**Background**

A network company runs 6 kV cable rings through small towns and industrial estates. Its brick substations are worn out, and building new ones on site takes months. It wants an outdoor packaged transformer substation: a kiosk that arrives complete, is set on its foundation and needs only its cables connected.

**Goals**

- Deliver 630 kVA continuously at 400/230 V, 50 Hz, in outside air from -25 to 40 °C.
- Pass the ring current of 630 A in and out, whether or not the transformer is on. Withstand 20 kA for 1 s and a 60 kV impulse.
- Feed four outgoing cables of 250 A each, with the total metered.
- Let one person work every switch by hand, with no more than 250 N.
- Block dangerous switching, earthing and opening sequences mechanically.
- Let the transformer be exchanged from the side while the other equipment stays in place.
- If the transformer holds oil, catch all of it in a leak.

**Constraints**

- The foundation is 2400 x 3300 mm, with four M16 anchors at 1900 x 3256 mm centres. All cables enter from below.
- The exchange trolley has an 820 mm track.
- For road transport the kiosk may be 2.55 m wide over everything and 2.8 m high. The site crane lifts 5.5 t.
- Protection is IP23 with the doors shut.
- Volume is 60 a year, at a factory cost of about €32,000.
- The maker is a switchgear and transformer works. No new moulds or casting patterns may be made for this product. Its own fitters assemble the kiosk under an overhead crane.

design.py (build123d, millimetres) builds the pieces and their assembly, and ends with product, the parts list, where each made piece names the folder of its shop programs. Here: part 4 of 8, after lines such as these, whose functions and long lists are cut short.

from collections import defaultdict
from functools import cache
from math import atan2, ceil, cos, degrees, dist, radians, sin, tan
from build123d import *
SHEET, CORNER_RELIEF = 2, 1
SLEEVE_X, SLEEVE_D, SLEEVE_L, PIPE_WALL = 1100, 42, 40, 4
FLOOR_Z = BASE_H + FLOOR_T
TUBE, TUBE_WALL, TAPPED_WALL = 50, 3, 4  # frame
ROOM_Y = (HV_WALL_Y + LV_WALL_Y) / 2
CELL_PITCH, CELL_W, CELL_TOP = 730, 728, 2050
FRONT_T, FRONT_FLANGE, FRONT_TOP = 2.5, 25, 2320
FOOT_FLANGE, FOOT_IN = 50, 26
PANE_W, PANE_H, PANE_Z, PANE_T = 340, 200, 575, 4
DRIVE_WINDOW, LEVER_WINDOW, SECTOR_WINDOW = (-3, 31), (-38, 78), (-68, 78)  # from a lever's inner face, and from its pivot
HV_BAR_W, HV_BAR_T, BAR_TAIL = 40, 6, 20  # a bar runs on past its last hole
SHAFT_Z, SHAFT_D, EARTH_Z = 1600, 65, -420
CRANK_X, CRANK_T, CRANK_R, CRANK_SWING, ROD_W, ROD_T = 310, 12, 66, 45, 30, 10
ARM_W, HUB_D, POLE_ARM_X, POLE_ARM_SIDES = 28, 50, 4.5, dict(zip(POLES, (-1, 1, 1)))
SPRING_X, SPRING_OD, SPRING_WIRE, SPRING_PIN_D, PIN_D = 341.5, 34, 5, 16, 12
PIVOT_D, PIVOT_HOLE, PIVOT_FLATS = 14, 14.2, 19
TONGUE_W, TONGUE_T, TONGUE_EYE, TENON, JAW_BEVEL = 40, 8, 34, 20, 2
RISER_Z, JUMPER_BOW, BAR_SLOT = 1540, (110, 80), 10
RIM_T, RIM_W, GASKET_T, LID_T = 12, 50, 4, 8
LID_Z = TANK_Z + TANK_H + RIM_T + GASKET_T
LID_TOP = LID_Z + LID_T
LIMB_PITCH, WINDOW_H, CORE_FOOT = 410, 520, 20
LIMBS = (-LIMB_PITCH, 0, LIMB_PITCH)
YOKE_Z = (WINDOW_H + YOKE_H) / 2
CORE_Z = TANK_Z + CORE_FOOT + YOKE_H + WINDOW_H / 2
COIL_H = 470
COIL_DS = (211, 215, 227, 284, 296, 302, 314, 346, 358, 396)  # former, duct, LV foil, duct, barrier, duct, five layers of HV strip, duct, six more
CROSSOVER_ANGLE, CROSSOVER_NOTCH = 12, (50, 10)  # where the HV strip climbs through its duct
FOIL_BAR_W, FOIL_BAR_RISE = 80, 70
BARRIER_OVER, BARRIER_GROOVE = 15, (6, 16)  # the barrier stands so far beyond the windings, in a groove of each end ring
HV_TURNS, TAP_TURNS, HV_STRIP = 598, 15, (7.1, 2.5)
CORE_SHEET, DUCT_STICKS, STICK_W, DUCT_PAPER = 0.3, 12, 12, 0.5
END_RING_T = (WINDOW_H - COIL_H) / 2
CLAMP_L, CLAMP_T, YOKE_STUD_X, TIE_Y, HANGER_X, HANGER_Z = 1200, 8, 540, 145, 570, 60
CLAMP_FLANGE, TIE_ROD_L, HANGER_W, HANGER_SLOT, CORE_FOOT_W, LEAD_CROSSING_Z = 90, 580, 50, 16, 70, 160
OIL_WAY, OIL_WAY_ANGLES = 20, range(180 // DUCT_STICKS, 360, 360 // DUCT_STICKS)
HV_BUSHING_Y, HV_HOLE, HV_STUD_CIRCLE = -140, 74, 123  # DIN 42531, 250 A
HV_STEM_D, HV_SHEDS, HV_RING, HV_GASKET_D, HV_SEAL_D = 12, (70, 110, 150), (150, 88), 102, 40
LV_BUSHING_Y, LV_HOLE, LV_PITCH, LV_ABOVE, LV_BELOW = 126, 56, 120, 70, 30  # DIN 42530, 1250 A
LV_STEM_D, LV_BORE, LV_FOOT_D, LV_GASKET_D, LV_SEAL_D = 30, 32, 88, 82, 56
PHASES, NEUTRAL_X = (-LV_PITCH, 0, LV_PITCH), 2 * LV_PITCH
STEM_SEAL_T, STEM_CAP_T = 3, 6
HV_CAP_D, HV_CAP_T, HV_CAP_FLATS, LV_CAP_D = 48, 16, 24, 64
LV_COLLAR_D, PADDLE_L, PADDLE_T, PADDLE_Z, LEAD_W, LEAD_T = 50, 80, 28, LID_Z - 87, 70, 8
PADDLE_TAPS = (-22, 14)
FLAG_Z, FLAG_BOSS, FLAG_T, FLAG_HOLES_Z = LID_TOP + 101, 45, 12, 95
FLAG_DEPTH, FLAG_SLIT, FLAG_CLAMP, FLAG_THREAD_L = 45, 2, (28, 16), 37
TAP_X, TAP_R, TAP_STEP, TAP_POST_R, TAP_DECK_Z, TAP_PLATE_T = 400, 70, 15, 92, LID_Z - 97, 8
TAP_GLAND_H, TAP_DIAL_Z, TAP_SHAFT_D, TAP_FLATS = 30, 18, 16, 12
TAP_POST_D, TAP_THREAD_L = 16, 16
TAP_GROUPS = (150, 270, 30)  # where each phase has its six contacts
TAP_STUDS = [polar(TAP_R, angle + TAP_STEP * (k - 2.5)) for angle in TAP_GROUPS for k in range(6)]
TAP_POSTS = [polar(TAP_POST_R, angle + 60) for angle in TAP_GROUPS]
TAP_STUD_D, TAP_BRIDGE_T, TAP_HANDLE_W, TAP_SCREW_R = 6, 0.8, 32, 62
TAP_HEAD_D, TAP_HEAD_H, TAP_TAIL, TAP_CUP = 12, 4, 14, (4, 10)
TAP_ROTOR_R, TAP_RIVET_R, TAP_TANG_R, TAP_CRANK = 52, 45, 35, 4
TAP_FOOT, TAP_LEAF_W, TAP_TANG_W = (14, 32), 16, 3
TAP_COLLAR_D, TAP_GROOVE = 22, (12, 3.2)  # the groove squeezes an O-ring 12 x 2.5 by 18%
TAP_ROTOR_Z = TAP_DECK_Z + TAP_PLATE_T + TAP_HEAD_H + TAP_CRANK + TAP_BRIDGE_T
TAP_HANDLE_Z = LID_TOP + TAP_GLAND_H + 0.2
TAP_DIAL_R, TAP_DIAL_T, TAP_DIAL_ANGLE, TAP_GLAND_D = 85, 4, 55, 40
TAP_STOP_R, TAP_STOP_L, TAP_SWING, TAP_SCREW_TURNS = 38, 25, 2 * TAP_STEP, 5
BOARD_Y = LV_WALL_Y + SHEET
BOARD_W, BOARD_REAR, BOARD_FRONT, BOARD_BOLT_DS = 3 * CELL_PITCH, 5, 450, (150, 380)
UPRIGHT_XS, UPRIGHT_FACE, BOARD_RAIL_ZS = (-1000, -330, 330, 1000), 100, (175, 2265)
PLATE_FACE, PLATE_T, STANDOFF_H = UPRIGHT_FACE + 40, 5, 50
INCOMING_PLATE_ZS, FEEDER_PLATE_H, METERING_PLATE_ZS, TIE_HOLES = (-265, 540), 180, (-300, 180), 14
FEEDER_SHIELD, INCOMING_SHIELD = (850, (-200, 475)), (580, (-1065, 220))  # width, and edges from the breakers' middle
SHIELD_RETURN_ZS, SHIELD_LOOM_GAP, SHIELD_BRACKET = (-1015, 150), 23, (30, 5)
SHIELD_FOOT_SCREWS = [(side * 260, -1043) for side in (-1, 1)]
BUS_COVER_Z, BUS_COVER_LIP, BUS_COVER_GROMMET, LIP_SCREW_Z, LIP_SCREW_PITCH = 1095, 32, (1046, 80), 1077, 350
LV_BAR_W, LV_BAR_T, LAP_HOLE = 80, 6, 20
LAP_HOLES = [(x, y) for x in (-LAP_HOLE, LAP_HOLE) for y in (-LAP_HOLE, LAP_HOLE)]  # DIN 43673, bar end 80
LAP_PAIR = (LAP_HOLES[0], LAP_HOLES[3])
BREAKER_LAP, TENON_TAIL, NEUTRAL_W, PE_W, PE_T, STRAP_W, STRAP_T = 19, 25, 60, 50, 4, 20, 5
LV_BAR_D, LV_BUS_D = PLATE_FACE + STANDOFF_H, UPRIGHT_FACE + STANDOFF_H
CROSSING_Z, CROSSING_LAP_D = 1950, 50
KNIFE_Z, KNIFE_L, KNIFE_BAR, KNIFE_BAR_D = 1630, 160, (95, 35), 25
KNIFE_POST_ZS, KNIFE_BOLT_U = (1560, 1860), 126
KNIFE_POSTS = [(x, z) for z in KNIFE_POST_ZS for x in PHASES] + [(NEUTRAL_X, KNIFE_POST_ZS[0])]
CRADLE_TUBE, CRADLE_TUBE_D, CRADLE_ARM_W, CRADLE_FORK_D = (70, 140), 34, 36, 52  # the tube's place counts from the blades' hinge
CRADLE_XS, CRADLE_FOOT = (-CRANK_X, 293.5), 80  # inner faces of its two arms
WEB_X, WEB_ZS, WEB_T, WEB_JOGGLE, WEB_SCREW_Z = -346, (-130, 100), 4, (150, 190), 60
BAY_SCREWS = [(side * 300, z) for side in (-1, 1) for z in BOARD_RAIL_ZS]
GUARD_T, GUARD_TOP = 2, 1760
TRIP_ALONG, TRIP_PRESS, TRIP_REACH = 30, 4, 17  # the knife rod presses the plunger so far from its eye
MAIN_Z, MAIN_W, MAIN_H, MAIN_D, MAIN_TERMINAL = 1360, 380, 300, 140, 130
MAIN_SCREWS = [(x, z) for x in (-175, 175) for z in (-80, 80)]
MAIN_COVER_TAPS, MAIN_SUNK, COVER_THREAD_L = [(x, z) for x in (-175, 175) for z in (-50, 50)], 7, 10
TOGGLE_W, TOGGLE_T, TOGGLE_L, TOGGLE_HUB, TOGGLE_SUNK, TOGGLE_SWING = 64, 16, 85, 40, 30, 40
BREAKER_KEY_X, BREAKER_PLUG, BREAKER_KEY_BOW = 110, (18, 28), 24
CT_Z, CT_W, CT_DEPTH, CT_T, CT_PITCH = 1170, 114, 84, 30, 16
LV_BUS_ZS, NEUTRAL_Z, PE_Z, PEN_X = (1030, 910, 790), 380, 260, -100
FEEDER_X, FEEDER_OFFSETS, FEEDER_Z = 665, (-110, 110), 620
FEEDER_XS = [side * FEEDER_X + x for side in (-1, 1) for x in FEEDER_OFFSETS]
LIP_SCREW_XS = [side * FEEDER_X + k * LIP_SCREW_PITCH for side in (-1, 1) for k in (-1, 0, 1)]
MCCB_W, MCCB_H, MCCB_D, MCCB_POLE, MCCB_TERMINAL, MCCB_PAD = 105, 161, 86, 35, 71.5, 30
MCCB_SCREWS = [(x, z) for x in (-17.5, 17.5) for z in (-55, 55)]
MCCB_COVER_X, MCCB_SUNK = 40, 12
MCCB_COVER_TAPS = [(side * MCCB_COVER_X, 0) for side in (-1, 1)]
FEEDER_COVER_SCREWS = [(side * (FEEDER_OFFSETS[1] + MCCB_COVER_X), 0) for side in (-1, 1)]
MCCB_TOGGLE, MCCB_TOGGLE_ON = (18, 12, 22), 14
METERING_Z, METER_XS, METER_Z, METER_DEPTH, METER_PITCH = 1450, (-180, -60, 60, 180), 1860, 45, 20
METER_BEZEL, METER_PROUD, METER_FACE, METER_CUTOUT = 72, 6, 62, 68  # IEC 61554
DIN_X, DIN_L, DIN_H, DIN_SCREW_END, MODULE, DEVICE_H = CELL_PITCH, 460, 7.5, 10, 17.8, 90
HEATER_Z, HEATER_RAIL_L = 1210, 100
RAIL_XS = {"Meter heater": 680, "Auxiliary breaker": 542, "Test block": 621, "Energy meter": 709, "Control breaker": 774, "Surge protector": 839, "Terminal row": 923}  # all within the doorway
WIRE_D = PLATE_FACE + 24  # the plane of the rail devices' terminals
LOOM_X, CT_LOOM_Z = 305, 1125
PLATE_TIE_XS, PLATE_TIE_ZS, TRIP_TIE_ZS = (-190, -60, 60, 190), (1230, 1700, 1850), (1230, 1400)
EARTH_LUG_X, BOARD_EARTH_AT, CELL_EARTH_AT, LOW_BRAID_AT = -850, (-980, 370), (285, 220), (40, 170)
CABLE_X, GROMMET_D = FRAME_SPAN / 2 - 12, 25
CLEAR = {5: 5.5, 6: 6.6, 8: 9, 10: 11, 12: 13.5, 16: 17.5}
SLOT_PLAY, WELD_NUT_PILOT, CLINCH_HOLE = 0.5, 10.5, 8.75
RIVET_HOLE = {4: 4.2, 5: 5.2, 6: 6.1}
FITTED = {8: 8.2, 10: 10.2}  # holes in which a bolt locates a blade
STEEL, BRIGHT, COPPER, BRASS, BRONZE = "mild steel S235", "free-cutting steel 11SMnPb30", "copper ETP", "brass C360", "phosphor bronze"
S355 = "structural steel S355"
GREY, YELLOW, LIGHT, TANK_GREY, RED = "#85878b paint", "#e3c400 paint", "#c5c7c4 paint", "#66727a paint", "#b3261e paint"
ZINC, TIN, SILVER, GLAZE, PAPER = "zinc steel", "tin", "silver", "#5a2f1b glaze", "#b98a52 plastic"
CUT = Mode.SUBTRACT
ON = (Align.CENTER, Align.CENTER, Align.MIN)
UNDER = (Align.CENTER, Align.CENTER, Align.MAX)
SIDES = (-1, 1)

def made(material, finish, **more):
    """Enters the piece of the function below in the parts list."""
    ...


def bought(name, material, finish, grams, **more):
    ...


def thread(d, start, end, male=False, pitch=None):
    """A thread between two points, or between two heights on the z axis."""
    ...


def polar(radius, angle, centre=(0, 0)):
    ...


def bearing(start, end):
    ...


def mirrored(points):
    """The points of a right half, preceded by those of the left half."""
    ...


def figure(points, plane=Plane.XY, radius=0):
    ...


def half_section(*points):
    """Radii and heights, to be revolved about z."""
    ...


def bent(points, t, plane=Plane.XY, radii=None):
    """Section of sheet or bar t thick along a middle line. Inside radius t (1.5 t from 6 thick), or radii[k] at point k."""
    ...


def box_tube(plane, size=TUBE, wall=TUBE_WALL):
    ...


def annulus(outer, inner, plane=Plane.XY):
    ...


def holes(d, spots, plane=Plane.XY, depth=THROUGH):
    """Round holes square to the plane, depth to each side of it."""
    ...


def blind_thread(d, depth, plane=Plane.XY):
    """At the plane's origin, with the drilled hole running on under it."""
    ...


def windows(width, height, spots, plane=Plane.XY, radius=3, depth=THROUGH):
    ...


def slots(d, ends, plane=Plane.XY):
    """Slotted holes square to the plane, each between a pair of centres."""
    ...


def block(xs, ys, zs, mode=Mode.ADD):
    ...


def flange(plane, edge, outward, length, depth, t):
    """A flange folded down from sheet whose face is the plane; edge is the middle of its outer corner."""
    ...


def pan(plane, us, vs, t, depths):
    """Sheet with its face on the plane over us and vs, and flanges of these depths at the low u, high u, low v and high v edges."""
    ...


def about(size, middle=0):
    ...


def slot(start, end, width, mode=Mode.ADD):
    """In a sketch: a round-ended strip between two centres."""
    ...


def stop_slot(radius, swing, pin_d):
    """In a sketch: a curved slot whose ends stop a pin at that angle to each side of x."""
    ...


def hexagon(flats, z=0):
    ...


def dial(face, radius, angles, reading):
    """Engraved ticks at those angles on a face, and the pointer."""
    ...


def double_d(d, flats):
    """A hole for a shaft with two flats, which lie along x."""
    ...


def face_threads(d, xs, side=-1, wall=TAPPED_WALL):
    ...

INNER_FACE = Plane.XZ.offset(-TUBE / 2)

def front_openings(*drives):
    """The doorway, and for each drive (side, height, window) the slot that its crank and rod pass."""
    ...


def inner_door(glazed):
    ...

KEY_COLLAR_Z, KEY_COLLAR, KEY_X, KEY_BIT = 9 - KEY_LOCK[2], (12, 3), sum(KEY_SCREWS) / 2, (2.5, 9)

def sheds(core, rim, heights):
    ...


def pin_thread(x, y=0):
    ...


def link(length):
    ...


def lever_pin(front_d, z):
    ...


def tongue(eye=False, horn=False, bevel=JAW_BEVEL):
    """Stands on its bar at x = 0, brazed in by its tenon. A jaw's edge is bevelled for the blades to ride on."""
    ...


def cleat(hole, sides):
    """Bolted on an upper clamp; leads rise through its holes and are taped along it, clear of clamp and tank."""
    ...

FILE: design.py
@made("densified wood", "beech")
def make_lead_cleat():
    return cleat(8, SIDES)


@made("densified wood", "beech")
def make_tapping_cleat():
    return cleat(19, SIDES[1:])


@made(STEEL, "phosphated steel")
def make_lid_hanger():
    """Slotted, so that the core stands on the tank's floor when the lid is down on its stop."""
    with BuildPart() as part:
        block((-HANGER_W / 2 - HANGER_SLOT / 2, LID_Z - CORE_Z - YOKE_Z - HANGER_Z), about(HANGER_W), (0, CLAMP_T))
        fillet(part.edges().filter_by(Axis.Z), 5)
        slots(CLEAR[12], [[(x, 0) for x in about(HANGER_SLOT)]])
    return part.part


def coil(k):
    with BuildPart() as part:
        extrude(annulus(COIL_DS[k + 1], COIL_DS[k]), amount=COIL_H / 2, both=True)
    return part.part


@made("insulation winding", PAPER)
def make_coil_former():
    return coil(0)


@made("aluminium winding", "aluminium")
def make_lv_coil():
    """Foil over the whole height with paper between the turns, in star. Oil cools both its faces."""
    return coil(2)


@made("insulation winding", PAPER)
def make_coil_barrier():
    """With the duct outside it, it keeps the HV coil 9 from the finish bar; the way round its end is 19."""
    with BuildPart() as part:
        extrude(annulus(COIL_DS[5], COIL_DS[4]), amount=COIL_H / 2 + BARRIER_OVER, both=True)
    return part.part


@made("aluminium winding", "#c99a62 plastic")
def make_hv_coil():
    """Paper-covered strip, in delta; six tappings at its middle give two steps each way. Oil cools it inside, outside and between its layers."""
    layers = [coil(6), coil(8)]
    with BuildPart() as part:
        add(layers)
        with BuildSketch(Plane.XY.offset(-COIL_H / 2)):
            add(annulus(COIL_DS[8], COIL_DS[7]))
            wedge(CROSSOVER_ANGLE, Mode.INTERSECT)
        extrude(amount=HV_STRIP[0])
    return part.part


def foil_bar_angle(k):
    return degrees(4 * FOIL_BAR_W / (COIL_DS[k] + COIL_DS[k + 1]))


def wedge(angle, mode):
    """In a sketch: that angle about y."""
    Polygon((0, 0), *[polar(COIL_DS[-1], 90 + edge) for edge in about(angle)], align=None, mode=mode)


def duct_strip(k, paper_outside=False, bar=True):
    """The paper lies away from the winding; a gap is left for the foil's bar."""
    inner, outer = COIL_DS[k:k + 2]
    with BuildPart() as part:
        with BuildSketch():
            with PolarLocations((inner + outer) / 4, DUCT_STICKS):
                Rectangle(outer - inner, STICK_W)
            add(annulus(outer, inner), mode=Mode.INTERSECT)
            add(annulus(outer, outer - 2 * DUCT_PAPER) if paper_outside else annulus(inner + 2 * DUCT_PAPER, inner))
            if bar:
                wedge(foil_bar_angle(k) + 4, CUT)
        extrude(amount=COIL_H / 2, both=True)
    return part.part


@bought("oil duct strip, beech sticks 12 x 5.5 on kraft paper 0.5, sold by the metre, 0.6 m", "beech", "beech", 360)
def make_inner_duct_strip():
    return duct_strip(1)


@bought("oil duct strip, beech sticks 12 x 5.5 on kraft paper 0.5, sold by the metre, 0.85 m", "beech", "beech", 400)
def make_outer_duct_strip():
    return duct_strip(3, paper_outside=True)


@bought("oil duct strip, beech sticks 12 x 5.5 on kraft paper 0.5, sold by the metre, 1 m", "beech", "beech", 450)
def make_hv_duct_strip():
    return duct_strip(5, bar=False)


@bought("oil duct strip, beech sticks 12 x 5.5 on kraft paper 0.5, sold by the metre, 1.1 m", "beech", "beech", 470)
def make_layer_duct_strip():
    """The winder notches its foot for the crossover."""
    strip, (width, height) = duct_strip(7, bar=False), CROSSOVER_NOTCH
    with BuildPart() as part:
        add(strip)
        block(about(width), (0, COIL_DS[-1]), (-COIL_H / 2, height - COIL_H / 2), CUT)
    return part.part


def foil_bar(k):
    """Rolled to the coil, and seam-welded across the foil's end before that is wound; it lies in the duct and stands out at the top."""
    with BuildPart() as part:
        with BuildSketch(Plane.XY.offset(-COIL_H / 2)):
            add(annulus(COIL_DS[k + 1], COIL_DS[k]))
            wedge(foil_bar_angle(k), Mode.INTERSECT)
        extrude(amount=COIL_H + FOIL_BAR_RISE)
    return part.part


@made("aluminium 1350", "aluminium")
def make_start_bar():
    return foil_bar(1)


@made("aluminium 1350", "aluminium")
def make_finish_bar():
    return foil_bar(3)


@made("laminated pressboard", PAPER)
def make_end_ring():
    """Oil reaches all four ducts through the slots; the bars pass the wide one."""
    reach, middle, (width, depth) = COIL_DS[6] / 2, sum(COIL_DS[4:6]) / 2, BARRIER_GROOVE
    with BuildPart() as part:
        with BuildSketch():
            add(annulus(COIL_DS[-1], COIL_DS[0]))
            for angle in OIL_WAY_ANGLES:
                slot((0, 0), polar(COIL_DS[7] / 2, angle), OIL_WAY, CUT)
        extrude(amount=END_RING_T)
        windows(FOIL_BAR_W + 12, reach, [(0, reach / 2)], radius=8)
        extrude(annulus(middle + width, middle - width, Plane.XY.offset(END_RING_T)), amount=-depth, mode=CUT)
    return part.part


LEAD_RISE = PADDLE_Z - CORE_Z - COIL_H / 2


def lead(feet, stem_x):
    """Plate that is butt-welded on the foils' bars at feet, runs across and up to a bushing's paddle."""
    with BuildPart() as part:
        with BuildSketch(Plane.XZ):
            with Locations(*[(x, FOIL_BAR_RISE) for x in feet]):
                Rectangle(LEAD_W, LEAD_CROSSING_Z - FOIL_BAR_RISE, align=(Align.CENTER, Align.MIN))
            if set(feet) != {stem_x}:
                slot((min(*feet, stem_x), LEAD_CROSSING_Z), (max(*feet, stem_x), LEAD_CROSSING_Z), LEAD_W)
            slot((stem_x, LEAD_CROSSING_Z), (stem_x, LEAD_RISE + (PADDLE_L - LEAD_W) / 2 - HANGER_SLOT / 4), LEAD_W)
        extrude(amount=LEAD_T / 2, both=True)
        slots(CLEAR[12], [[(stem_x, z) for z in about(HANGER_SLOT / 2, LEAD_RISE + tap)] for tap in PADDLE_TAPS], Plane.XZ)
    return part.part


@made("aluminium 1350", "aluminium")
def make_outer_lead():
    return lead([0], LV_PITCH - LIMB_PITCH)


@made("aluminium 1350", "aluminium")
def make_middle_lead():
    return lead([0], 0)


@made("aluminium 1350", "aluminium")
def make_star_lead():
    return lead(LIMBS, NEUTRAL_X)


# ======== LV bushing, DIN 42530 for 1250 A; z = 0 is the top of the lid ========
@made("porcelain", GLAZE)
def make_lv_bushing():
    top = GASKET_T + LV_ABOVE
    with BuildPart() as part:
        with BuildSketch(Plane.XZ) as profile:
            Polygon((LV_BORE / 2, -LID_T - 2), (26.5, -LID_T - 2), (26.5, GASKET_T), (45, GASKET_T), (45, 20), *sheds(35, 47, [44]), (33, top), (LV_BORE / 2, top), align=None)
            fillet([v for v in profile.vertices() if v.X > 40], 3)
        revolve(axis=Axis.Z)
    return part.part


@made("porcelain", GLAZE)
def make_lv_bushing_foot():
    with BuildPart() as part:
        extrude(annulus(LV_FOOT_D, LV_BORE), amount=-LV_BELOW)
        fillet(part.edges().filter_by(GeomType.CIRCLE).sort_by(SortBy.RADIUS)[-2:], 3)
    return part.part


def gasket(outer, inner, t=GASKET_T + 1):
    with BuildPart() as part:
        extrude(annulus(outer, inner), amount=t)
    return part.part

@made("rubber NBR", "black rubber")
def make_lv_gasket():
    return gasket(LV_GASKET_D, LV_HOLE)


@made("rubber NBR", "black rubber")
def make_hv_gasket():
    return gasket(HV_GASKET_D, HV_HOLE)


@made("rubber NBR", "black rubber")
def make_lv_stem_seal():
    return gasket(LV_SEAL_D, LV_STEM_D, STEM_SEAL_T + 1)


@made(BRASS, "brass")
def make_lv_stem_cap():
    r, bore = LV_CAP_D / 2, LV_STEM_D / 2 + 0.25
    with BuildPart() as part:
        revolve(half_section((bore, 0), (r, 0), (r, STEM_CAP_T - 2), (r - 2, STEM_CAP_T), (bore, STEM_CAP_T)), Axis.Z)
    return part.part


LV_COLLAR_Z = -LID_T - GASKET_T - LV_BELOW
LV_STEM_TOP = FLAG_Z - LID_TOP + FLAG_BOSS - 10
PADDLE_THREADS = [thread(12, *[(0, y, PADDLE_Z + tap - LID_TOP) for y in about(PADDLE_T)]) for tap in PADDLE_TAPS]


@made(COPPER, TIN, threads=[thread(LV_STEM_D, LV_ABOVE + 8, LV_STEM_TOP, True, 2), *PADDLE_THREADS])
def make_lv_stem():
    end, r, shank = PADDLE_Z - LID_TOP - PADDLE_L / 2, LV_COLLAR_D / 2, LV_STEM_D / 2
    with BuildPart() as part:
        revolve(half_section((0, end), (r - 1, end), (r, end + 1), (r, LV_COLLAR_Z), (shank, LV_COLLAR_Z), (shank, LV_STEM_TOP - 1.5), (shank - 1.5, LV_STEM_TOP), (0, LV_STEM_TOP)), Axis.Z)
        for side in SIDES:
            block(about(60), (side * PADDLE_T / 2, side * 30), (end, end + PADDLE_L), CUT)
        holes(12, [(0, PADDLE_Z + tap - LID_TOP) for tap in PADDLE_TAPS], Plane.XZ.offset(PADDLE_T))
    return part.part


@bought("ISO4035 M30x2", "brass", "brass", 140)
def make_stem_nut():
    with BuildPart() as part:
        extrude(hexagon(46), amount=15)
        Hole(15)
    return part.part


FLAG_THREADS = [
    thread(LV_STEM_D, 0, FLAG_THREAD_L, pitch=2),
    thread(10, (FLAG_CLAMP[0], -FLAG_SLIT / 2, FLAG_CLAMP[1]), (FLAG_CLAMP[0], -FLAG_DEPTH / 2, FLAG_CLAMP[1])),
    *[thread(12, (x, -FLAG_T / 2, FLAG_HOLES_Z + z), (x, FLAG_T / 2, FLAG_HOLES_Z + z)) for x, z in LAP_HOLES],
]


@made("brass CW617N", TIN, threads=FLAG_THREADS)
def make_lv_flag():
    """Screwed on the stem, and clamped there by a bolt across its slit."""
    with BuildPart() as part:
        block(about(LV_BAR_W), about(FLAG_DEPTH), (0, FLAG_BOSS))
        block(about(LV_BAR_W), about(FLAG_T), (FLAG_BOSS, FLAG_HOLES_Z + 2 * LAP_HOLE))
        blind_thread(LV_STEM_D, FLAG_THREAD_L)
        block(about(LV_BAR_W), about(FLAG_SLIT), (0, 2 * FLAG_CLAMP[1]), CUT)
        holes(12, [(x, FLAG_HOLES_Z + z) for x, z in LAP_HOLES], Plane.XZ)
        holes(10, [FLAG_CLAMP], Plane.XZ)
        holes(CLEAR[10], [FLAG_CLAMP], Plane.XZ.offset(-FLAG_DEPTH / 2), FLAG_DEPTH / 2)
    return part.part


# ======== Off-circuit tap switch ========
@made("phenolic laminate", "#6b3f22 plastic")
def make_tap_deck():
    with BuildPart() as part:
        extrude(annulus(2 * TAP_POST_R + 28, 12), amount=TAP_PLATE_T)
        holes(TAP_STUD_D, TAP_STUDS)
        holes(CLEAR[8], TAP_POSTS)
    return part.part


@made(BRASS, SILVER)
def make_tap_contact():
    """Knurled and pressed into the deck; a tapping is soldered into the cup in its tail."""
    r, head, end = TAP_STUD_D / 2 + 0.045, TAP_HEAD_D / 2, -TAP_PLATE_T - TAP_TAIL
    with BuildPart() as part:
        revolve(half_section((0, end), (r - 0.5, end), (r, end + 0.5), (r, 0), (head, 0), (head, TAP_HEAD_H - 1), (head - 3, TAP_HEAD_H), (0, TAP_HEAD_H)), Axis.Z)
        holes(TAP_CUP[0], [(0, 0)], Plane.XY.offset(end), TAP_CUP[1])
    return part.part


@made(STEEL, "phosphated steel", threads=[thread(8, 0, TAP_THREAD_L)])
def make_tap_post():
    with BuildPart() as part:
        Cylinder(TAP_POST_D / 2, LID_Z - TAP_DECK_Z - TAP_PLATE_T, align=ON)
        blind_thread(8, TAP_THREAD_L)
    return part.part


@made("phenolic laminate", "#6b3f22 plastic")
def make_tap_rotor():
    with BuildPart() as part:
        Cylinder(TAP_ROTOR_R, TAP_PLATE_T, align=ON)
        extrude(double_d(TAP_SHAFT_D, TAP_FLATS), amount=TAP_PLATE_T, mode=CUT)
        holes(RIVET_HOLE[4], [polar(r, angle) for r in (TAP_RIVET_R, TAP_TANG_R + 0.6) for angle in TAP_GROUPS])
    return part.part


@made(BRONZE, SILVER, flexible=True)
def make_tap_bridge():
    """A cranked leaf spring under the rotor, keyed to it by a tang. Its foot presses on two neighbouring contacts with 30 N, and reaches the next before it leaves one."""
    root, foot = -TAP_BRIDGE_T / 2, -TAP_BRIDGE_T / 2 - TAP_CRANK
    heel, (near, far) = TAP_RIVET_R - 6.5, about(TAP_FOOT[0], TAP_R)
    line = [(TAP_TANG_R, 6), (TAP_TANG_R, root), (TAP_ROTOR_R + 2, root), (near - 3, foot), (far, foot)]
    with BuildPart() as part:
        extrude(bent(line, TAP_BRIDGE_T, Plane.XZ, dict.fromkeys(range(4), 2 * TAP_BRIDGE_T)), amount=TAP_FOOT[1] / 2, both=True)
        for side in SIDES:
            block((0, near), (side * TAP_LEAF_W / 2, side * TAP_FOOT[1]), about(20), CUT)
            block((0, heel), (side * TAP_TANG_W / 2, side * TAP_FOOT[1]), about(20), CUT)
        fillet([edge for edge in part.edges().filter_by(Axis.Z) if abs(edge.center().Y) > TAP_LEAF_W / 2 + 1], 3)
        holes(RIVET_HOLE[4], [(TAP_RIVET_R, 0)])
    return part.part


TAP_SHAFT_TOP = TAP_HANDLE_Z + TAP_PLATE_T - TAP_DECK_Z
TAP_COLLAR_Z, TAP_COLLAR_T = LID_TOP - 0.2 - TAP_DECK_Z, 4


@made("stainless steel 303", "stainless steel", threads=[thread(8, TAP_SHAFT_TOP, TAP_SHAFT_TOP - TAP_THREAD_L)])
def make_tap_shaft():
    rotor, collar, groove = TAP_ROTOR_Z - TAP_DECK_Z, TAP_COLLAR_Z, LID_TOP + TAP_GLAND_H / 2 - TAP_DECK_Z
    r, spigot, (groove_d, groove_w) = TAP_SHAFT_D / 2, TAP_FLATS / 2 - 0.1, TAP_GROOVE

    def band(radius, low, high):
        return (r, low), (radius, low), (radius, high), (r, high)

    with BuildPart() as part:
        revolve(half_section((0, 0), (spigot - 1, 0), (spigot, 1), (spigot, rotor), (r, rotor), *band(TAP_COLLAR_D / 2, collar - TAP_COLLAR_T, collar),
                             *band(groove_d / 2, *about(groove_w, groove)), (r, TAP_SHAFT_TOP - 1), (r - 0.5, TAP_SHAFT_TOP), (0, TAP_SHAFT_TOP)), Axis.Z)
        for side in SIDES:
            for z in (rotor, TAP_SHAFT_TOP - TAP_PLATE_T):
                block(about(20), (side * TAP_FLATS / 2, side * 10), (z, z + TAP_PLATE_T), CUT)
        blind_thread(8, TAP_THREAD_L, Plane.XY.offset(TAP_SHAFT_TOP))
    return part.part


@bought("ORING 12x2.5", "rubber NBR", "black rubber", 0.3)
def make_tap_seal():
    with BuildPart() as part:
        Torus(7.25, 1.25)
    return part.part


@made(STEEL, TANK_GREY)
def make_tap_gland():
    r, bore = TAP_GLAND_D / 2, TAP_SHAFT_D / 2 + 0.05
    with BuildPart() as part:
        revolve(half_section((TAP_SHAFT_D / 2 + 1, 0), (r, 0), (r, TAP_GLAND_H), (bore, TAP_GLAND_H), (bore, 3)), Axis.Z)
    return part.part


@made(STEEL, TANK_GREY)
def make_tap_dial():
    """The handle's screw goes home only in one of the five holes, so the switch can't be left between two taps."""
    with BuildPart() as part:
        with BuildSketch() as outline:
            Circle(TAP_DIAL_R)
            Polygon((0, 0), *[polar(2 * TAP_DIAL_R, k * TAP_DIAL_ANGLE) for k in (-1, 0, 1)], align=None, mode=Mode.INTERSECT)
            Circle(TAP_GLAND_D / 2 + 10)
            fillet(outline.vertices().filter_by(lambda corner: corner.X > 0), 5)
            stop_slot(TAP_STOP_R, TAP_SWING, PIN_D)
        extrude(amount=TAP_DIAL_T)
        holes(TAP_GLAND_D + 0.1, [(0, 0)])
        holes(CLEAR[6], [polar(TAP_SCREW_R, angle) for angle in range(-TAP_SWING, TAP_SWING + 1, TAP_STEP)])
    return part.part


@made(STEEL, RED, threads=[thread(6, (TAP_SCREW_R, 0, 0), (TAP_SCREW_R, 0, TAP_PLATE_T))])
def make_tap_handle():
    with BuildPart() as part:
        with BuildSketch():
            slot((0, 0), (TAP_SCREW_R + 6, 0), TAP_HANDLE_W)
            add(double_d(TAP_SHAFT_D, TAP_FLATS), mode=CUT)
        extrude(amount=TAP_PLATE_T)
        holes(6, [(TAP_SCREW_R, 0)])
        holes(PIN_D, [(TAP_STOP_R, 0)])
    return part.part


# ======== LV board ========
@made(STEEL, LIGHT)
def make_board_side():
    with BuildPart() as part:
        pan(Plane.YZ, (BOARD_REAR, BOARD_FRONT - FRONT_FLANGE), about(FRONT_TOP - FLOOR_Z), SHEET, (0, 0, FOOT_FLANGE, FOOT_FLANGE))
        holes(14, [(-FOOT_IN, d) for d in BOARD_BOLT_DS])
    return part.part


@made(STEEL, LIGHT)
def make_board_rail():
    with BuildPart() as part:
        extrude(box_tube(Plane.YZ), amount=BOARD_W / 2 - SHEET, both=True)
    return part.part


FRONT_RAIL_TAPS = [k * CELL_PITCH + x for k in (-1, 0, 1) for x, _ in BAY_SCREWS[::2]]


@made(STEEL, LIGHT, threads=face_threads(6, FRONT_RAIL_TAPS, 1, TUBE_WALL))
def make_front_rail():
    plain = make_board_rail()
    with BuildPart() as part:
        add(plain)
        holes(6, [(x, 0) for x in FRONT_RAIL_TAPS], INNER_FACE, TUBE_WALL)
    return part.part


UPRIGHT_FOOT = BOARD_RAIL_ZS[0] + TUBE / 2
WEB_TAPS = [(0, SHAFT_Z + side * WEB_SCREW_Z - UPRIGHT_FOOT) for side in SIDES]


@made(STEEL, LIGHT, threads=[thread(6, (-TUBE / 2, *spot), (TUBE_WALL - TUBE / 2, *spot)) for spot in WEB_TAPS])
def make_board_upright():
    spots = [(0, z - UPRIGHT_FOOT) for z in (*LV_BUS_ZS, NEUTRAL_Z, PE_Z)]
    with BuildPart() as part:
        extrude(box_tube(Plane.XY), amount=BOARD_RAIL_ZS[1] - TUBE / 2 - UPRIGHT_FOOT)
        holes(CLEAR[10], spots, Plane.XZ)
        holes(26, spots, Plane.XZ.offset(TUBE / 2), TUBE_WALL)  # bolt and socket pass the rear wall
        holes(6, WEB_TAPS, Plane.YZ.offset(-TUBE / 2), TUBE_WALL)
    return part.part


def bay_front(drives=(), meters=()):
    """Screwed to the two front rails, and flanged between them."""
    low, high = (z - FLOOR_Z for z in BOARD_RAIL_ZS)
    with BuildPart() as part:
        block(about(CELL_PITCH - 2 * (2 * FRONT_T + CORNER_RELIEF)), (0, FRONT_T), (0, FRONT_TOP - FLOOR_Z))
        for side in SIDES:
            flange(Plane.XZ, (side * CELL_PITCH / 2, (low + high) / 2), (side, 0), high - low - TUBE - 10, FRONT_FLANGE, FRONT_T)
        front_openings(*drives)
        holes(CLEAR[6], [(x, z - FLOOR_Z) for x, z in BAY_SCREWS], Plane.XZ)
        if meters:
            windows(METER_CUTOUT, METER_CUTOUT, [(x, METER_Z - FLOOR_Z) for x in meters], Plane.XZ, radius=0)
    return part.part


@made(STEEL, LIGHT)
def make_feeder_front():
    return bay_front()


@made(STEEL, LIGHT)
def make_incoming_front():
    return bay_front([(1, SHAFT_Z, LEVER_WINDOW)], METER_XS)


@made(STEEL, LIGHT)
def make_board_door():
    return inner_door(False)


def plate_threads(d, spots):
    return [thread(d, (x, 0, z), (x, -PLATE_T, z)) for x, z in spots]


def mounting_plate(span, d, tapped, clear=(), ties=()):
    """The one that carries the knife switch on standoffs is flanged all round."""
    depth = PLATE_FACE - UPRIGHT_FACE
    with BuildPart() as part:
        pan(Plane.ZX, span, about(2 * UPRIGHT_XS[2]), PLATE_T, (depth, depth) + (depth * bool(clear),) * 2)
        holes(d, tapped, Plane.XZ)
        if clear:
            holes(CLEAR[10], clear, Plane.XZ)
        if ties:
            holes(5, ties, Plane.XZ)
    return part.part


FEEDER_SCREWS = [(offset + x, z) for offset in FEEDER_OFFSETS for x, z in MCCB_SCREWS]


@made(STEEL, LIGHT, threads=plate_threads(6, MAIN_SCREWS))
def make_incoming_plate():
    ties = [(x, z - MAIN_Z) for x in PLATE_TIE_XS for z in about(TIE_HOLES, CT_LOOM_Z)]
    ties += [(x, z - MAIN_Z) for z in PLATE_TIE_ZS for x in about(TIE_HOLES, LOOM_X)]
    ties += [(x, z - MAIN_Z) for z in TRIP_TIE_ZS for x in about(TIE_HOLES, -LOOM_X)]
    return mounting_plate(INCOMING_PLATE_ZS, 6, MAIN_SCREWS, [(x, z - MAIN_Z) for x, z in KNIFE_POSTS], ties)


@made(STEEL, LIGHT, threads=plate_threads(5, FEEDER_SCREWS))
def make_feeder_plate():
    return mounting_plate(about(FEEDER_PLATE_H), 5, FEEDER_SCREWS)


DIN_RAILS = {"DIN rail": (DIN_X, METERING_Z, DIN_L), "Heater rail": (RAIL_XS["Meter heater"], HEATER_Z, HEATER_RAIL_L)}
DIN_SCREWS = [(u, z - METERING_Z) for x, z, length in DIN_RAILS.values() for u in about(length - 2 * DIN_SCREW_END, x - FEEDER_X)]


@made(STEEL, LIGHT, threads=plate_threads(5, DIN_SCREWS))
def make_metering_plate():
    return mounting_plate(METERING_PLATE_ZS, 5, DIN_SCREWS)


@bought("busbar insulator 50 high M10", "BMC with brass inserts", "red plastic", 154.7, threads=[thread(10, STANDOFF_H, STANDOFF_H - 17.5), thread(10, 0, 17.5)])
def make_standoff():
    with BuildPart() as part:
        Cylinder(20, STANDOFF_H, align=ON)
        with BuildSketch(Plane.XY.offset(15)):
            RegularPolygon(25, 8)
        extrude(amount=20)
        for z in (0, STANDOFF_H):
            holes(10, [(0, 0)], Plane.XY.offset(z), 17.5)
    return part.part


def breaker_case(size, poles, terminal, pad, pad_top, taps, d, screws, screw_d, sunk, inserts):
    """Back on z = 0; the terminals lie in recesses at both ends, and the front has tapped inserts for a cover."""
    with BuildPart() as part:
        Box(*size, align=ON)
        block(about(0.8 * size[0]), about(size[1] / 12, -size[1] / 5), (size[2] - 2, size[2]), CUT)  # the trip unit's window
        for side in SIDES:
            for x in poles:
                block(about(pad[0] + 2, x), (side * (terminal - pad[1] / 2), side * size[1] / 2), (pad_top - pad[2], size[2]), CUT)
        holes(d + 1, taps, Plane.XY.offset(pad_top - pad[2]), 14)
        holes(screw_d, screws)
        holes(screw_d + 4.5, screws, Plane.XY.offset(size[2]), sunk)
        holes(5, inserts, Plane.XY.offset(size[2]), COVER_THREAD_L)
    return part.part


def cover_threads(spots, face):
    return [thread(5, (*spot, face), (*spot, face - COVER_THREAD_L)) for spot in spots]


def breaker_pads(poles, terminal, pad, pad_top, taps, d):
    with BuildPart() as part:
        with Locations(*[(x, side * terminal, pad_top) for x in poles for side in SIDES]):
            Box(*pad, align=UNDER)
        holes(d, taps)
    return part.part


MCCB, MAIN_BREAKER = "moulded-case breaker 3-pole 250 A 36 kA", "moulded-case breaker 3-pole 1250 A 50 kA with shunt trip 230 V and key lock in the off position"
MCCB_POLES = (-MCCB_POLE, 0, MCCB_POLE)
MCCB_TAPS = [(x, side * MCCB_TERMINAL) for side in SIDES for x in MCCB_POLES]
MAIN_TAPS = [(x + way * LAP_HOLE, side * MAIN_TERMINAL) for side in SIDES for x in PHASES for way in SIDES]
MCCB_PADS = (MCCB_POLES, MCCB_TERMINAL, (23, 18, 4), MCCB_PAD, MCCB_TAPS, 8)
MAIN_PADS = (PHASES, MAIN_TERMINAL, (LV_BAR_W + 4, 40, 12), STANDOFF_H, MAIN_TAPS, 12)


@bought(MCCB, "BMC", "dark grey plastic", 1290, threads=cover_threads(MCCB_COVER_TAPS, MCCB_D))
def make_feeder_breaker():
    case = breaker_case((MCCB_W, MCCB_H, MCCB_D), *MCCB_PADS, MCCB_SCREWS, CLEAR[5], MCCB_SUNK, MCCB_COVER_TAPS)
    with BuildPart() as part:
        add(case)
        with Locations((0, MCCB_TOGGLE_ON, MCCB_D)):
            Box(*MCCB_TOGGLE, align=ON)
    return part.part


@bought(MCCB, "silver-plated copper", SILVER, 77, threads=[thread(8, (x, y, MCCB_PAD), (x, y, MCCB_PAD - 4)) for x, y in MCCB_TAPS])
def make_feeder_terminals():
    return breaker_pads(*MCCB_PADS)


@bought(MAIN_BREAKER, "BMC", "dark grey plastic", 20800, threads=cover_threads(MAIN_COVER_TAPS, MAIN_D))
def make_main_breaker():
    """The flanks of the toggle's pocket stop it at on and off."""
    case, lean = breaker_case((MAIN_W, MAIN_H, MAIN_D), *MAIN_PADS, MAIN_SCREWS, CLEAR[6], MAIN_SUNK, MAIN_COVER_TAPS), TOGGLE_SWING / 2
    root = polar(TOGGLE_T / 2, -lean)
    with BuildPart() as part:
        add(case)
        with BuildSketch(Plane.YZ.shift_origin((0, 0, MAIN_D - TOGGLE_SUNK))):
            Circle(TOGGLE_HUB / 2 + 0.1)
            Polygon(*mirrored([root, polar(TOGGLE_L, 90 - lean, root)]), align=None)
        extrude(amount=TOGGLE_W / 2 + 0.1, both=True, mode=CUT)
        holes(BREAKER_PLUG[0] + 0.2, [(-BREAKER_KEY_X, 0)], Plane.XY.offset(MAIN_D), BREAKER_PLUG[1] + 0.1)
    return part.part


@bought(MAIN_BREAKER, "brass", "brass", 70)
def make_breaker_key():
    """In its plug. It turns and comes out only with the breaker off, and then keeps it off; it alone unbolts the transformer's earthing lever."""
    d, length = BREAKER_PLUG
    with BuildPart() as part:
        Cylinder(d / 2, length, align=UNDER)
        Box(*KEY_BIT, BREAKER_KEY_BOW, align=ON)
        with Locations(Plane.YZ), Locations((0, BREAKER_KEY_BOW)):
            Cylinder(BREAKER_KEY_BOW / 2, KEY_BIT[0])
    return part.part


@bought(MAIN_BREAKER, "PA6-GF30 V0", "black plastic", 200)
def make_main_toggle():
    with BuildPart() as part:
        with BuildSketch(Plane.YZ):
            Circle(TOGGLE_HUB / 2)
            slot((0, 0), polar(TOGGLE_L, 90 - TOGGLE_SWING / 2), TOGGLE_T)
        extrude(amount=TOGGLE_W / 2, both=True)
    return part.part


@bought(MAIN_BREAKER, "silver-plated copper", SILVER, 2000, threads=[thread(12, (x, y, STANDOFF_H), (x, y, STANDOFF_H - 12)) for x, y in MAIN_TAPS])
def make_main_terminals():
    return breaker_pads(*MAIN_PADS)


@made(STEEL, LIGHT)
def make_bus_cover():
    """A shelf over the bus, from side to side and back to the partition. It is cut out for the uprights and the drops; its lips carry the feeder shields."""
    face, middle, zs = PLATE_FACE + MCCB_D - SHEET / 2, -SHEET / 2, about(3 * BUS_COVER_LIP)
    with BuildPart() as part:
        extrude(bent([(BOARD_REAR, middle), (face, middle), (face, -BUS_COVER_LIP)], SHEET, Plane.YZ), amount=BOARD_W / 2 - SHEET, both=True)
        for x in UPRIGHT_XS:
            block(about(TUBE + 2, x), (0, UPRIGHT_FACE), zs, CUT)
        block(about(2 * LV_PITCH + LV_BAR_W + 30), (PLATE_FACE, BOARD_FRONT), zs, CUT)
        block(about(INCOMING_SHIELD[0] - 10), (LV_BAR_D - 12, BOARD_FRONT), zs, CUT)
        holes(GROMMET_D, [BUS_COVER_GROMMET])
        holes(CLINCH_HOLE, [(x, LIP_SCREW_Z - BUS_COVER_Z) for x in LIP_SCREW_XS], Plane.XZ)
    return part.part


@made("PC V0", "clear")
def make_feeder_shield():
    """Keeps hands off the bars while a breaker is worked. It is screwed to both breakers, and along its top to the bus cover."""
    width, span = FEEDER_SHIELD
    with BuildPart() as part:
        block(about(width), span, (0, PANE_T))
        fillet(part.edges().filter_by(Axis.Z), 10)
        windows(26, 60, [(x, 0) for x in FEEDER_OFFSETS], radius=5)
        holes(CLEAR[5], FEEDER_COVER_SCREWS)
        holes(CLEAR[8], [(k * LIP_SCREW_PITCH, LIP_SCREW_Z - FEEDER_Z) for k in (-1, 0, 1)])
    return part.part


@made("PC V0", "clear")
def make_incoming_shield():
    """Reaches below the doorway's sill. Its sides are folded back to the feeder shields, and above those to the looms on the plate."""
    (width, (low, high)), middle = INCOMING_SHIELD, PANE_T / 2
    edge, flat = width / 2 - middle, width / 2 - 4 * PANE_T
    with BuildPart() as part:
        extrude(bent(mirrored([(edge, middle), (edge, SHIELD_LOOM_GAP - MAIN_D)]), PANE_T, Plane.XY.offset(low), dict.fromkeys((1, 2), 2 * PANE_T)), amount=high - low)
        for side in SIDES:
            xs = (side * flat, side * width)
            for zs in zip((low, high), SHIELD_RETURN_ZS):
                block(xs, about(2 * MAIN_D), zs, CUT)
            block(xs, (-MAIN_D, MCCB_D + PANE_T + 1 - MAIN_D), (low, BUS_COVER_Z + 3 - MAIN_Z), CUT)
        windows(80, 110, [(0, 0)], Plane.XZ, radius=5)
        holes(BREAKER_KEY_BOW + 4, [(BREAKER_KEY_X, 0)], Plane.XZ)
        holes(CLEAR[5], MAIN_COVER_TAPS + SHIELD_FOOT_SCREWS, Plane.XZ)
    return part.part


SHIELD_BRACKET_TAP = SHIELD_FOOT_SCREWS[1][0] + TUBE / 2 - UPRIGHT_XS[2]


@made(STEEL, LIGHT, threads=[thread(5, (SHIELD_BRACKET_TAP, 0, 0), (SHIELD_BRACKET_TAP, -SHIELD_BRACKET[1], 0))])
def make_shield_bracket():
    """Welded to the side of an upright; the foot of the incoming shield is screwed to it."""
    (width, t), root = SHIELD_BRACKET, UPRIGHT_FACE - TUBE + 2 * TUBE_WALL - PLATE_FACE - MAIN_D
    with BuildPart() as part:
        extrude(bent([(-t / 2, root), (-t / 2, -t / 2), (SHIELD_BRACKET_TAP - width / 2, -t / 2)], t), amount=width / 2, both=True)
        holes(5, [(SHIELD_BRACKET_TAP, 0)], Plane.XZ)
    return part.part


@made("PC V0", "clear")
def make_knife_guard():
    """Shuts the doorway above the shield, and the gap back to it; the blades are seen through it."""
    (width, (_, top)), face = INCOMING_SHIELD, BOARD_FRONT - FRONT_T - GUARD_T / 2
    shelf = MAIN_Z + top - 5
    with BuildPart() as part:
        extrude(bent([(PLATE_FACE + MAIN_D + PANE_T + 1, shelf), (face, shelf), (face, GUARD_TOP)], GUARD_T, Plane.YZ, {1: 2 * GUARD_T}), amount=width / 2, both=True)
    return part.part


@bought("current transformer 1200/5, window 81 x 11", "PC V0 with iron and copper", "black plastic", 700, threads=[thread(5, (0, 8, CT_T / 2), (0, 20, CT_T / 2))])
def make_current_transformer():
    """A screw through its front clamps it on the bar."""
    with BuildPart() as part:
        Box(CT_W, CT_DEPTH, CT_T, align=ON)
        fillet(part.edges().filter_by(Axis.Z), 10)
        block(about(LV_BAR_W + 1), (-LV_BAR_T / 2, 8), (0, CT_T), CUT)
        holes(5, [(0, CT_T / 2)], Plane.XZ.offset(-14), 6)
        holes(CLEAR[5], [(0, CT_T / 2)], Plane.XZ.offset(-31), 11)
        holes(4.5, [(side * CT_PITCH / 2, WIRE_D - LV_BAR_D - LV_BAR_T / 2) for side in SIDES], depth=3)
    return part.part


def lv_bar(line, width=LV_BAR_W, t=LV_BAR_T, face_holes=(), top_holes=(), tenon=None, hole=CLEAR[12]):
    """A bar bent flatwise along line (y, z), with holes along y at (x, z) and along z at (x, y)."""
    with BuildPart() as part:
        extrude(bent(line, t, Plane.YZ), amount=width / 2, both=True)
        holes(hole, face_holes, Plane.XZ)
        if top_holes:
            holes(hole, top_holes)
        if tenon is not None:
            windows(TONGUE_T + 0.1, TENON + 0.1, [(0, tenon)], Plane.XZ, radius=0)
    return part.part


def lap(middle, spots=LAP_PAIR):
    return [(x, middle + y) for x, y in spots]


CROSSING_Y = ROOM_Y + LV_BUSHING_Y - (FLAG_T + LV_BAR_T) / 2
JOGGLE = LV_BAR_D - LV_BUS_D - LV_BAR_T


@made(COPPER, TIN)
def make_crossing_bar():
    """From a flag up and through the partition. The slots take up where the transformer stands; both legs are long enough to flex."""
    top, end = CROSSING_Z + LV_BAR_T / 2 - FLAG_Z - FLAG_HOLES_Z, BOARD_Y + CROSSING_LAP_D - CROSSING_Y
    bar = lv_bar([(0, -LV_BAR_W / 2), (0, top), (end + LV_BAR_W / 2, top)], face_holes=LAP_HOLES)
    with BuildPart() as part:
        add(bar)
        slots(CLEAR[12], [[(x, v) for v in about(BAR_SLOT, y)] for x, y in lap(end)])
    return part.part


def drop_head():
    """The bend and lap under a crossing bar; z = 0 is the upper standoff."""
    top, middle = CROSSING_Z - LV_BAR_T / 2 - KNIFE_POST_ZS[1], CROSSING_LAP_D - LV_BAR_D - LV_BAR_T / 2
    return [(middle - LV_BAR_W / 2, top), (0, top)], lap(middle)


def drop_foot(z, half=LV_BAR_W / 2):
    """Steps back onto a busbar whose middle is at z."""
    return [(0, z + half + 10 + JOGGLE), (-JOGGLE, z + half + 10), (-JOGGLE, z - half)]


@made(COPPER, SILVER)
def make_knife_jaw_bar():
    head, spots = drop_head()
    jaw = KNIFE_Z + KNIFE_L - KNIFE_POST_ZS[1]
    return lv_bar([*head, (0, jaw - TENON_TAIL)], face_holes=[(0, 0)], top_holes=spots, tenon=jaw)


@made(COPPER, SILVER)
def make_knife_hinge_bar():
    hinge, terminal = KNIFE_Z - KNIFE_POST_ZS[0], MAIN_Z + MAIN_TERMINAL - KNIFE_POST_ZS[0]
    return lv_bar([(0, hinge + TENON_TAIL), (0, terminal - BREAKER_LAP)], face_holes=[(0, 0), (-LAP_HOLE, terminal), (LAP_HOLE, terminal)], tenon=hinge)


@made(COPPER, "copper")
def make_neutral_drop():
    head, spots = drop_head()
    z = NEUTRAL_Z - KNIFE_POST_ZS[1]
    return lv_bar(head + drop_foot(z, NEUTRAL_W / 2), face_holes=[(0, KNIFE_POST_ZS[0] - KNIFE_POST_ZS[1]), (-LAP_HOLE, z), (LAP_HOLE, z)], top_holes=spots)


def bus_drop(bus_z):
    z = bus_z - MAIN_Z + MAIN_TERMINAL
    return lv_bar([(0, BREAKER_LAP), *drop_foot(z)], face_holes=[(-LAP_HOLE, 0), (LAP_HOLE, 0), *lap(z)])


@made(COPPER, TIN)
def make_short_bus_drop():
    return bus_drop(LV_BUS_ZS[0])


@made(COPPER, TIN)
def make_middle_bus_drop():
    return bus_drop(LV_BUS_ZS[1])


@made(COPPER, TIN)
def make_long_bus_drop():
    return bus_drop(LV_BUS_ZS[2])


def long_bar(width, t, taps, laps):
    with BuildPart() as part:
        with BuildSketch(Plane.XZ):
            RectangleRounded(2 * UPRIGHT_XS[-1] + TUBE, width, 5)
        extrude(amount=-t)
        holes(CLEAR[10], [(x, 0) for x in UPRIGHT_XS], Plane.XZ)
        holes(CLEAR[8], [(x, 0) for x in taps], Plane.XZ)
        holes(CLEAR[12], laps, Plane.XZ)
    return part.part


def phase_bus(k):
    return long_bar(LV_BAR_W, LV_BAR_T, [x + MCCB_POLES[k] for x in FEEDER_XS], [(PHASES[k] + x, z) for x, z in LAP_PAIR])


@made(COPPER, "copper")
def make_outer_lv_bus():
    return phase_bus(0)


@made(COPPER, "copper")
def make_middle_lv_bus():
    return phase_bus(1)


@made(COPPER, "copper")
def make_neutral_bar():
    return long_bar(NEUTRAL_W, LV_BAR_T, FEEDER_XS, [(PEN_X, 0), (NEUTRAL_X - LAP_HOLE, 0), (NEUTRAL_X + LAP_HOLE, 0)])


@made(COPPER, "copper")
def make_earth_bar():
    return long_bar(PE_W, PE_T, FEEDER_XS, [(PEN_X, 0), (EARTH_LUG_X, 0)])


@made(COPPER, TIN)
def make_pen_link():
    """Earths the neutral."""
    back, low = UPRIGHT_FACE + PE_T - LV_BUS_D - LV_BAR_T, PE_Z - NEUTRAL_Z
    line = [(0, BAR_TAIL), (0, -36), (back, low + 30), (back, low - BAR_TAIL)]
    return lv_bar([(y + PE_T / 2, z) for y, z in line], PE_W, PE_T, [(0, 0), (0, low)])


def feeder_strap(bus_z):
    top, back = bus_z - FEEDER_Z - MCCB_TERMINAL, LV_BUS_D + LV_BAR_T - PLATE_FACE - MCCB_PAD
    line = [(0, -9), (0, top - 54), (back, top - 24), (back, top + 14)]
    return lv_bar([(y + STRAP_T / 2, z) for y, z in line], STRAP_W, STRAP_T, [(0, 0), (0, top)], hole=8.4)


@made(COPPER, TIN)
def make_long_feeder_strap():
    return feeder_strap(LV_BUS_ZS[0])


@made(COPPER, TIN)
def make_middle_feeder_strap():
    return feeder_strap(LV_BUS_ZS[1])


@made(COPPER, TIN)
def make_short_feeder_strap():
    return feeder_strap(LV_BUS_ZS[2])


KNIFE_HINGE = (LV_BAR_D + LV_BAR_T + TONGUE_EYE, KNIFE_Z)
KNIFE_PIN = (KNIFE_HINGE[0] + KNIFE_BAR[1], KNIFE_Z + KNIFE_BAR[0])


@made(COPPER, SILVER)
def make_knife_jaw():
    return tongue()


@made(COPPER, SILVER)
def make_knife_blade():
    u, v = KNIFE_BAR
    with BuildPart() as part:
        with BuildSketch():
            slot((0, 0), (0, KNIFE_L), 40)
            slot((5, u), (v, u), 42)
        extrude(amount=LV_BAR_T)
        holes(FITTED[10], [(0, 0)])
        holes(FITTED[8], [(0, KNIFE_BOLT_U)])
        holes(KNIFE_BAR_D + 0.1, [(v, u)])
    return part.part


@made("pultruded GRP", "#a7b36b plastic")
def make_knife_cross_bar():
    with BuildPart() as part:
        Cylinder(KNIFE_BAR_D / 2, 2 * (LV_PITCH + KNIFE_BAR_D))
    return part.part


@made(S355, ZINC)
def make_cradle_tube():
    """With two arms and two forks it is a welded cradle. That turns in line with the blades' hinges, and brings the rod's pull to the middle of the cross bar."""
    with BuildPart() as part:
        extrude(annulus(CRADLE_TUBE_D, CRADLE_TUBE_D - 2 * PIPE_WALL), amount=CRADLE_XS[1] - CRADLE_XS[0] + 2 * CRANK_T)
    return part.part


@made(S355, ZINC, threads=pin_thread(0) + pin_thread(*KNIFE_BAR[::-1]))
def make_cradle_arm():
    pin = KNIFE_BAR[::-1]
    with BuildPart() as part:
        with BuildSketch():
            for end in ((0, 0), CRADLE_TUBE):
                slot(pin, end, CRADLE_ARM_W)
            with Locations(CRADLE_TUBE):
                Circle(HUB_D / 2)
        extrude(amount=CRANK_T)
        holes(CRADLE_TUBE_D + 0.1, [CRADLE_TUBE])
        holes(10, [(0, 0), pin])
    return part.part

@made(S355, ZINC)
def make_cradle_fork():
    """Takes the cross bar between two poles. Its slot points at the hinge, and so takes up what the two axes differ."""
    pin = KNIFE_BAR[::-1]
    with BuildPart() as part:
        with BuildSketch() as outline:
            slot(pin, CRADLE_TUBE, CRADLE_FORK_D)
            slot((0, 0), pin, KNIFE_BAR_D + 0.3, CUT)
            fillet(outline.vertices().sort_by_distance((0, 0))[:2], 3)
        extrude(amount=CRANK_T / 2, both=True)
        holes(CRADLE_TUBE_D + 0.1, [CRADLE_TUBE])
    return part.part


@made(STEEL, LIGHT)
def make_cradle_bracket():
    with BuildPart() as part:
        foot, nose = PLATE_FACE - KNIFE_HINGE[0], CRADLE_ARM_W / 2
        extrude(figure([(foot, -CRADLE_FOOT / 2), (nose, -nose), (nose, nose), (foot, CRADLE_FOOT / 2)]), amount=ROD_T)
        fillet(part.edges().filter_by(Axis.Z).group_by(Axis.X)[-1], 10)
        holes(PIVOT_HOLE, [(0, 0)])
    return part.part


@made(STEEL, ZINC)
def make_knife_rod():
    return link(dist(lever_pin(BOARD_FRONT, SHAFT_Z), KNIFE_PIN))


KNIFE_EYE, TRIP_SCREWS = lever_pin(BOARD_FRONT, SHAFT_Z), [(side * 10, 0) for side in SIDES]
TRIP_ANGLE = bearing(KNIFE_PIN, KNIFE_EYE)
TRIP_AT = polar(ROD_W / 2 + TRIP_REACH, TRIP_ANGLE - 90, polar(-TRIP_ALONG, TRIP_ANGLE, KNIFE_EYE))
TRIP_TAPS = [polar(x, TRIP_ANGLE, (TRIP_AT[0], TRIP_AT[1] - SHAFT_Z)) for x, _ in TRIP_SCREWS]


@made(STEEL, LIGHT, threads=[thread(4, *[(x, *spot) for x in about(WEB_T)]) for spot in TRIP_TAPS])
def make_board_web():
    """Welded behind the knife lever's bracket and screwed to the side of an upright; it carries the trip switch."""
    aside, (low, high) = UPRIGHT_XS[1] - (TUBE + WEB_T) / 2 - WEB_X, WEB_ZS
    with BuildPart() as part:
        extrude(bent(list(zip((aside, aside, 0, 0), (UPRIGHT_FACE - TUBE, *WEB_JOGGLE, BOARD_FRONT - FRONT_T))), WEB_T, Plane.XY.offset(low)), amount=high - low)
        holes(CLEAR[8], [(UPRIGHT_FACE - TUBE / 2, side * WEB_SCREW_Z) for side in SIDES], Plane.YZ)
        holes(4, TRIP_TAPS, Plane.YZ)
    return part.part


def panel_meter():
    edge, face, hub = METER_CUTOUT / 2, METER_PROUD - 1, METER_FACE / 2 - 8
    with BuildPart() as part:
        Box(METER_BEZEL, METER_BEZEL, METER_PROUD, align=ON)
        block(about(METER_FACE), about(METER_FACE), (face, METER_PROUD), CUT)
        dial(Plane((hub, -hub, face)), 2 * hub, range(90, 181, 15), 115)
        Box(METER_CUTOUT - 0.2, METER_CUTOUT - 0.2, METER_DEPTH, align=UNDER)
        holes(4.5, [(side * METER_PITCH / 2, 8 - METER_DEPTH) for side in SIDES], Plane.XZ.offset(-edge), 3)
        for side in SIDES:  # spring clips by the corners
            extrude(figure(mirrored([(edge + 0.5, -FRONT_T - 0.1), (edge - 0.2, -5)]), Plane.XZ.offset(side * 28)), amount=3, both=True)
    return part.part
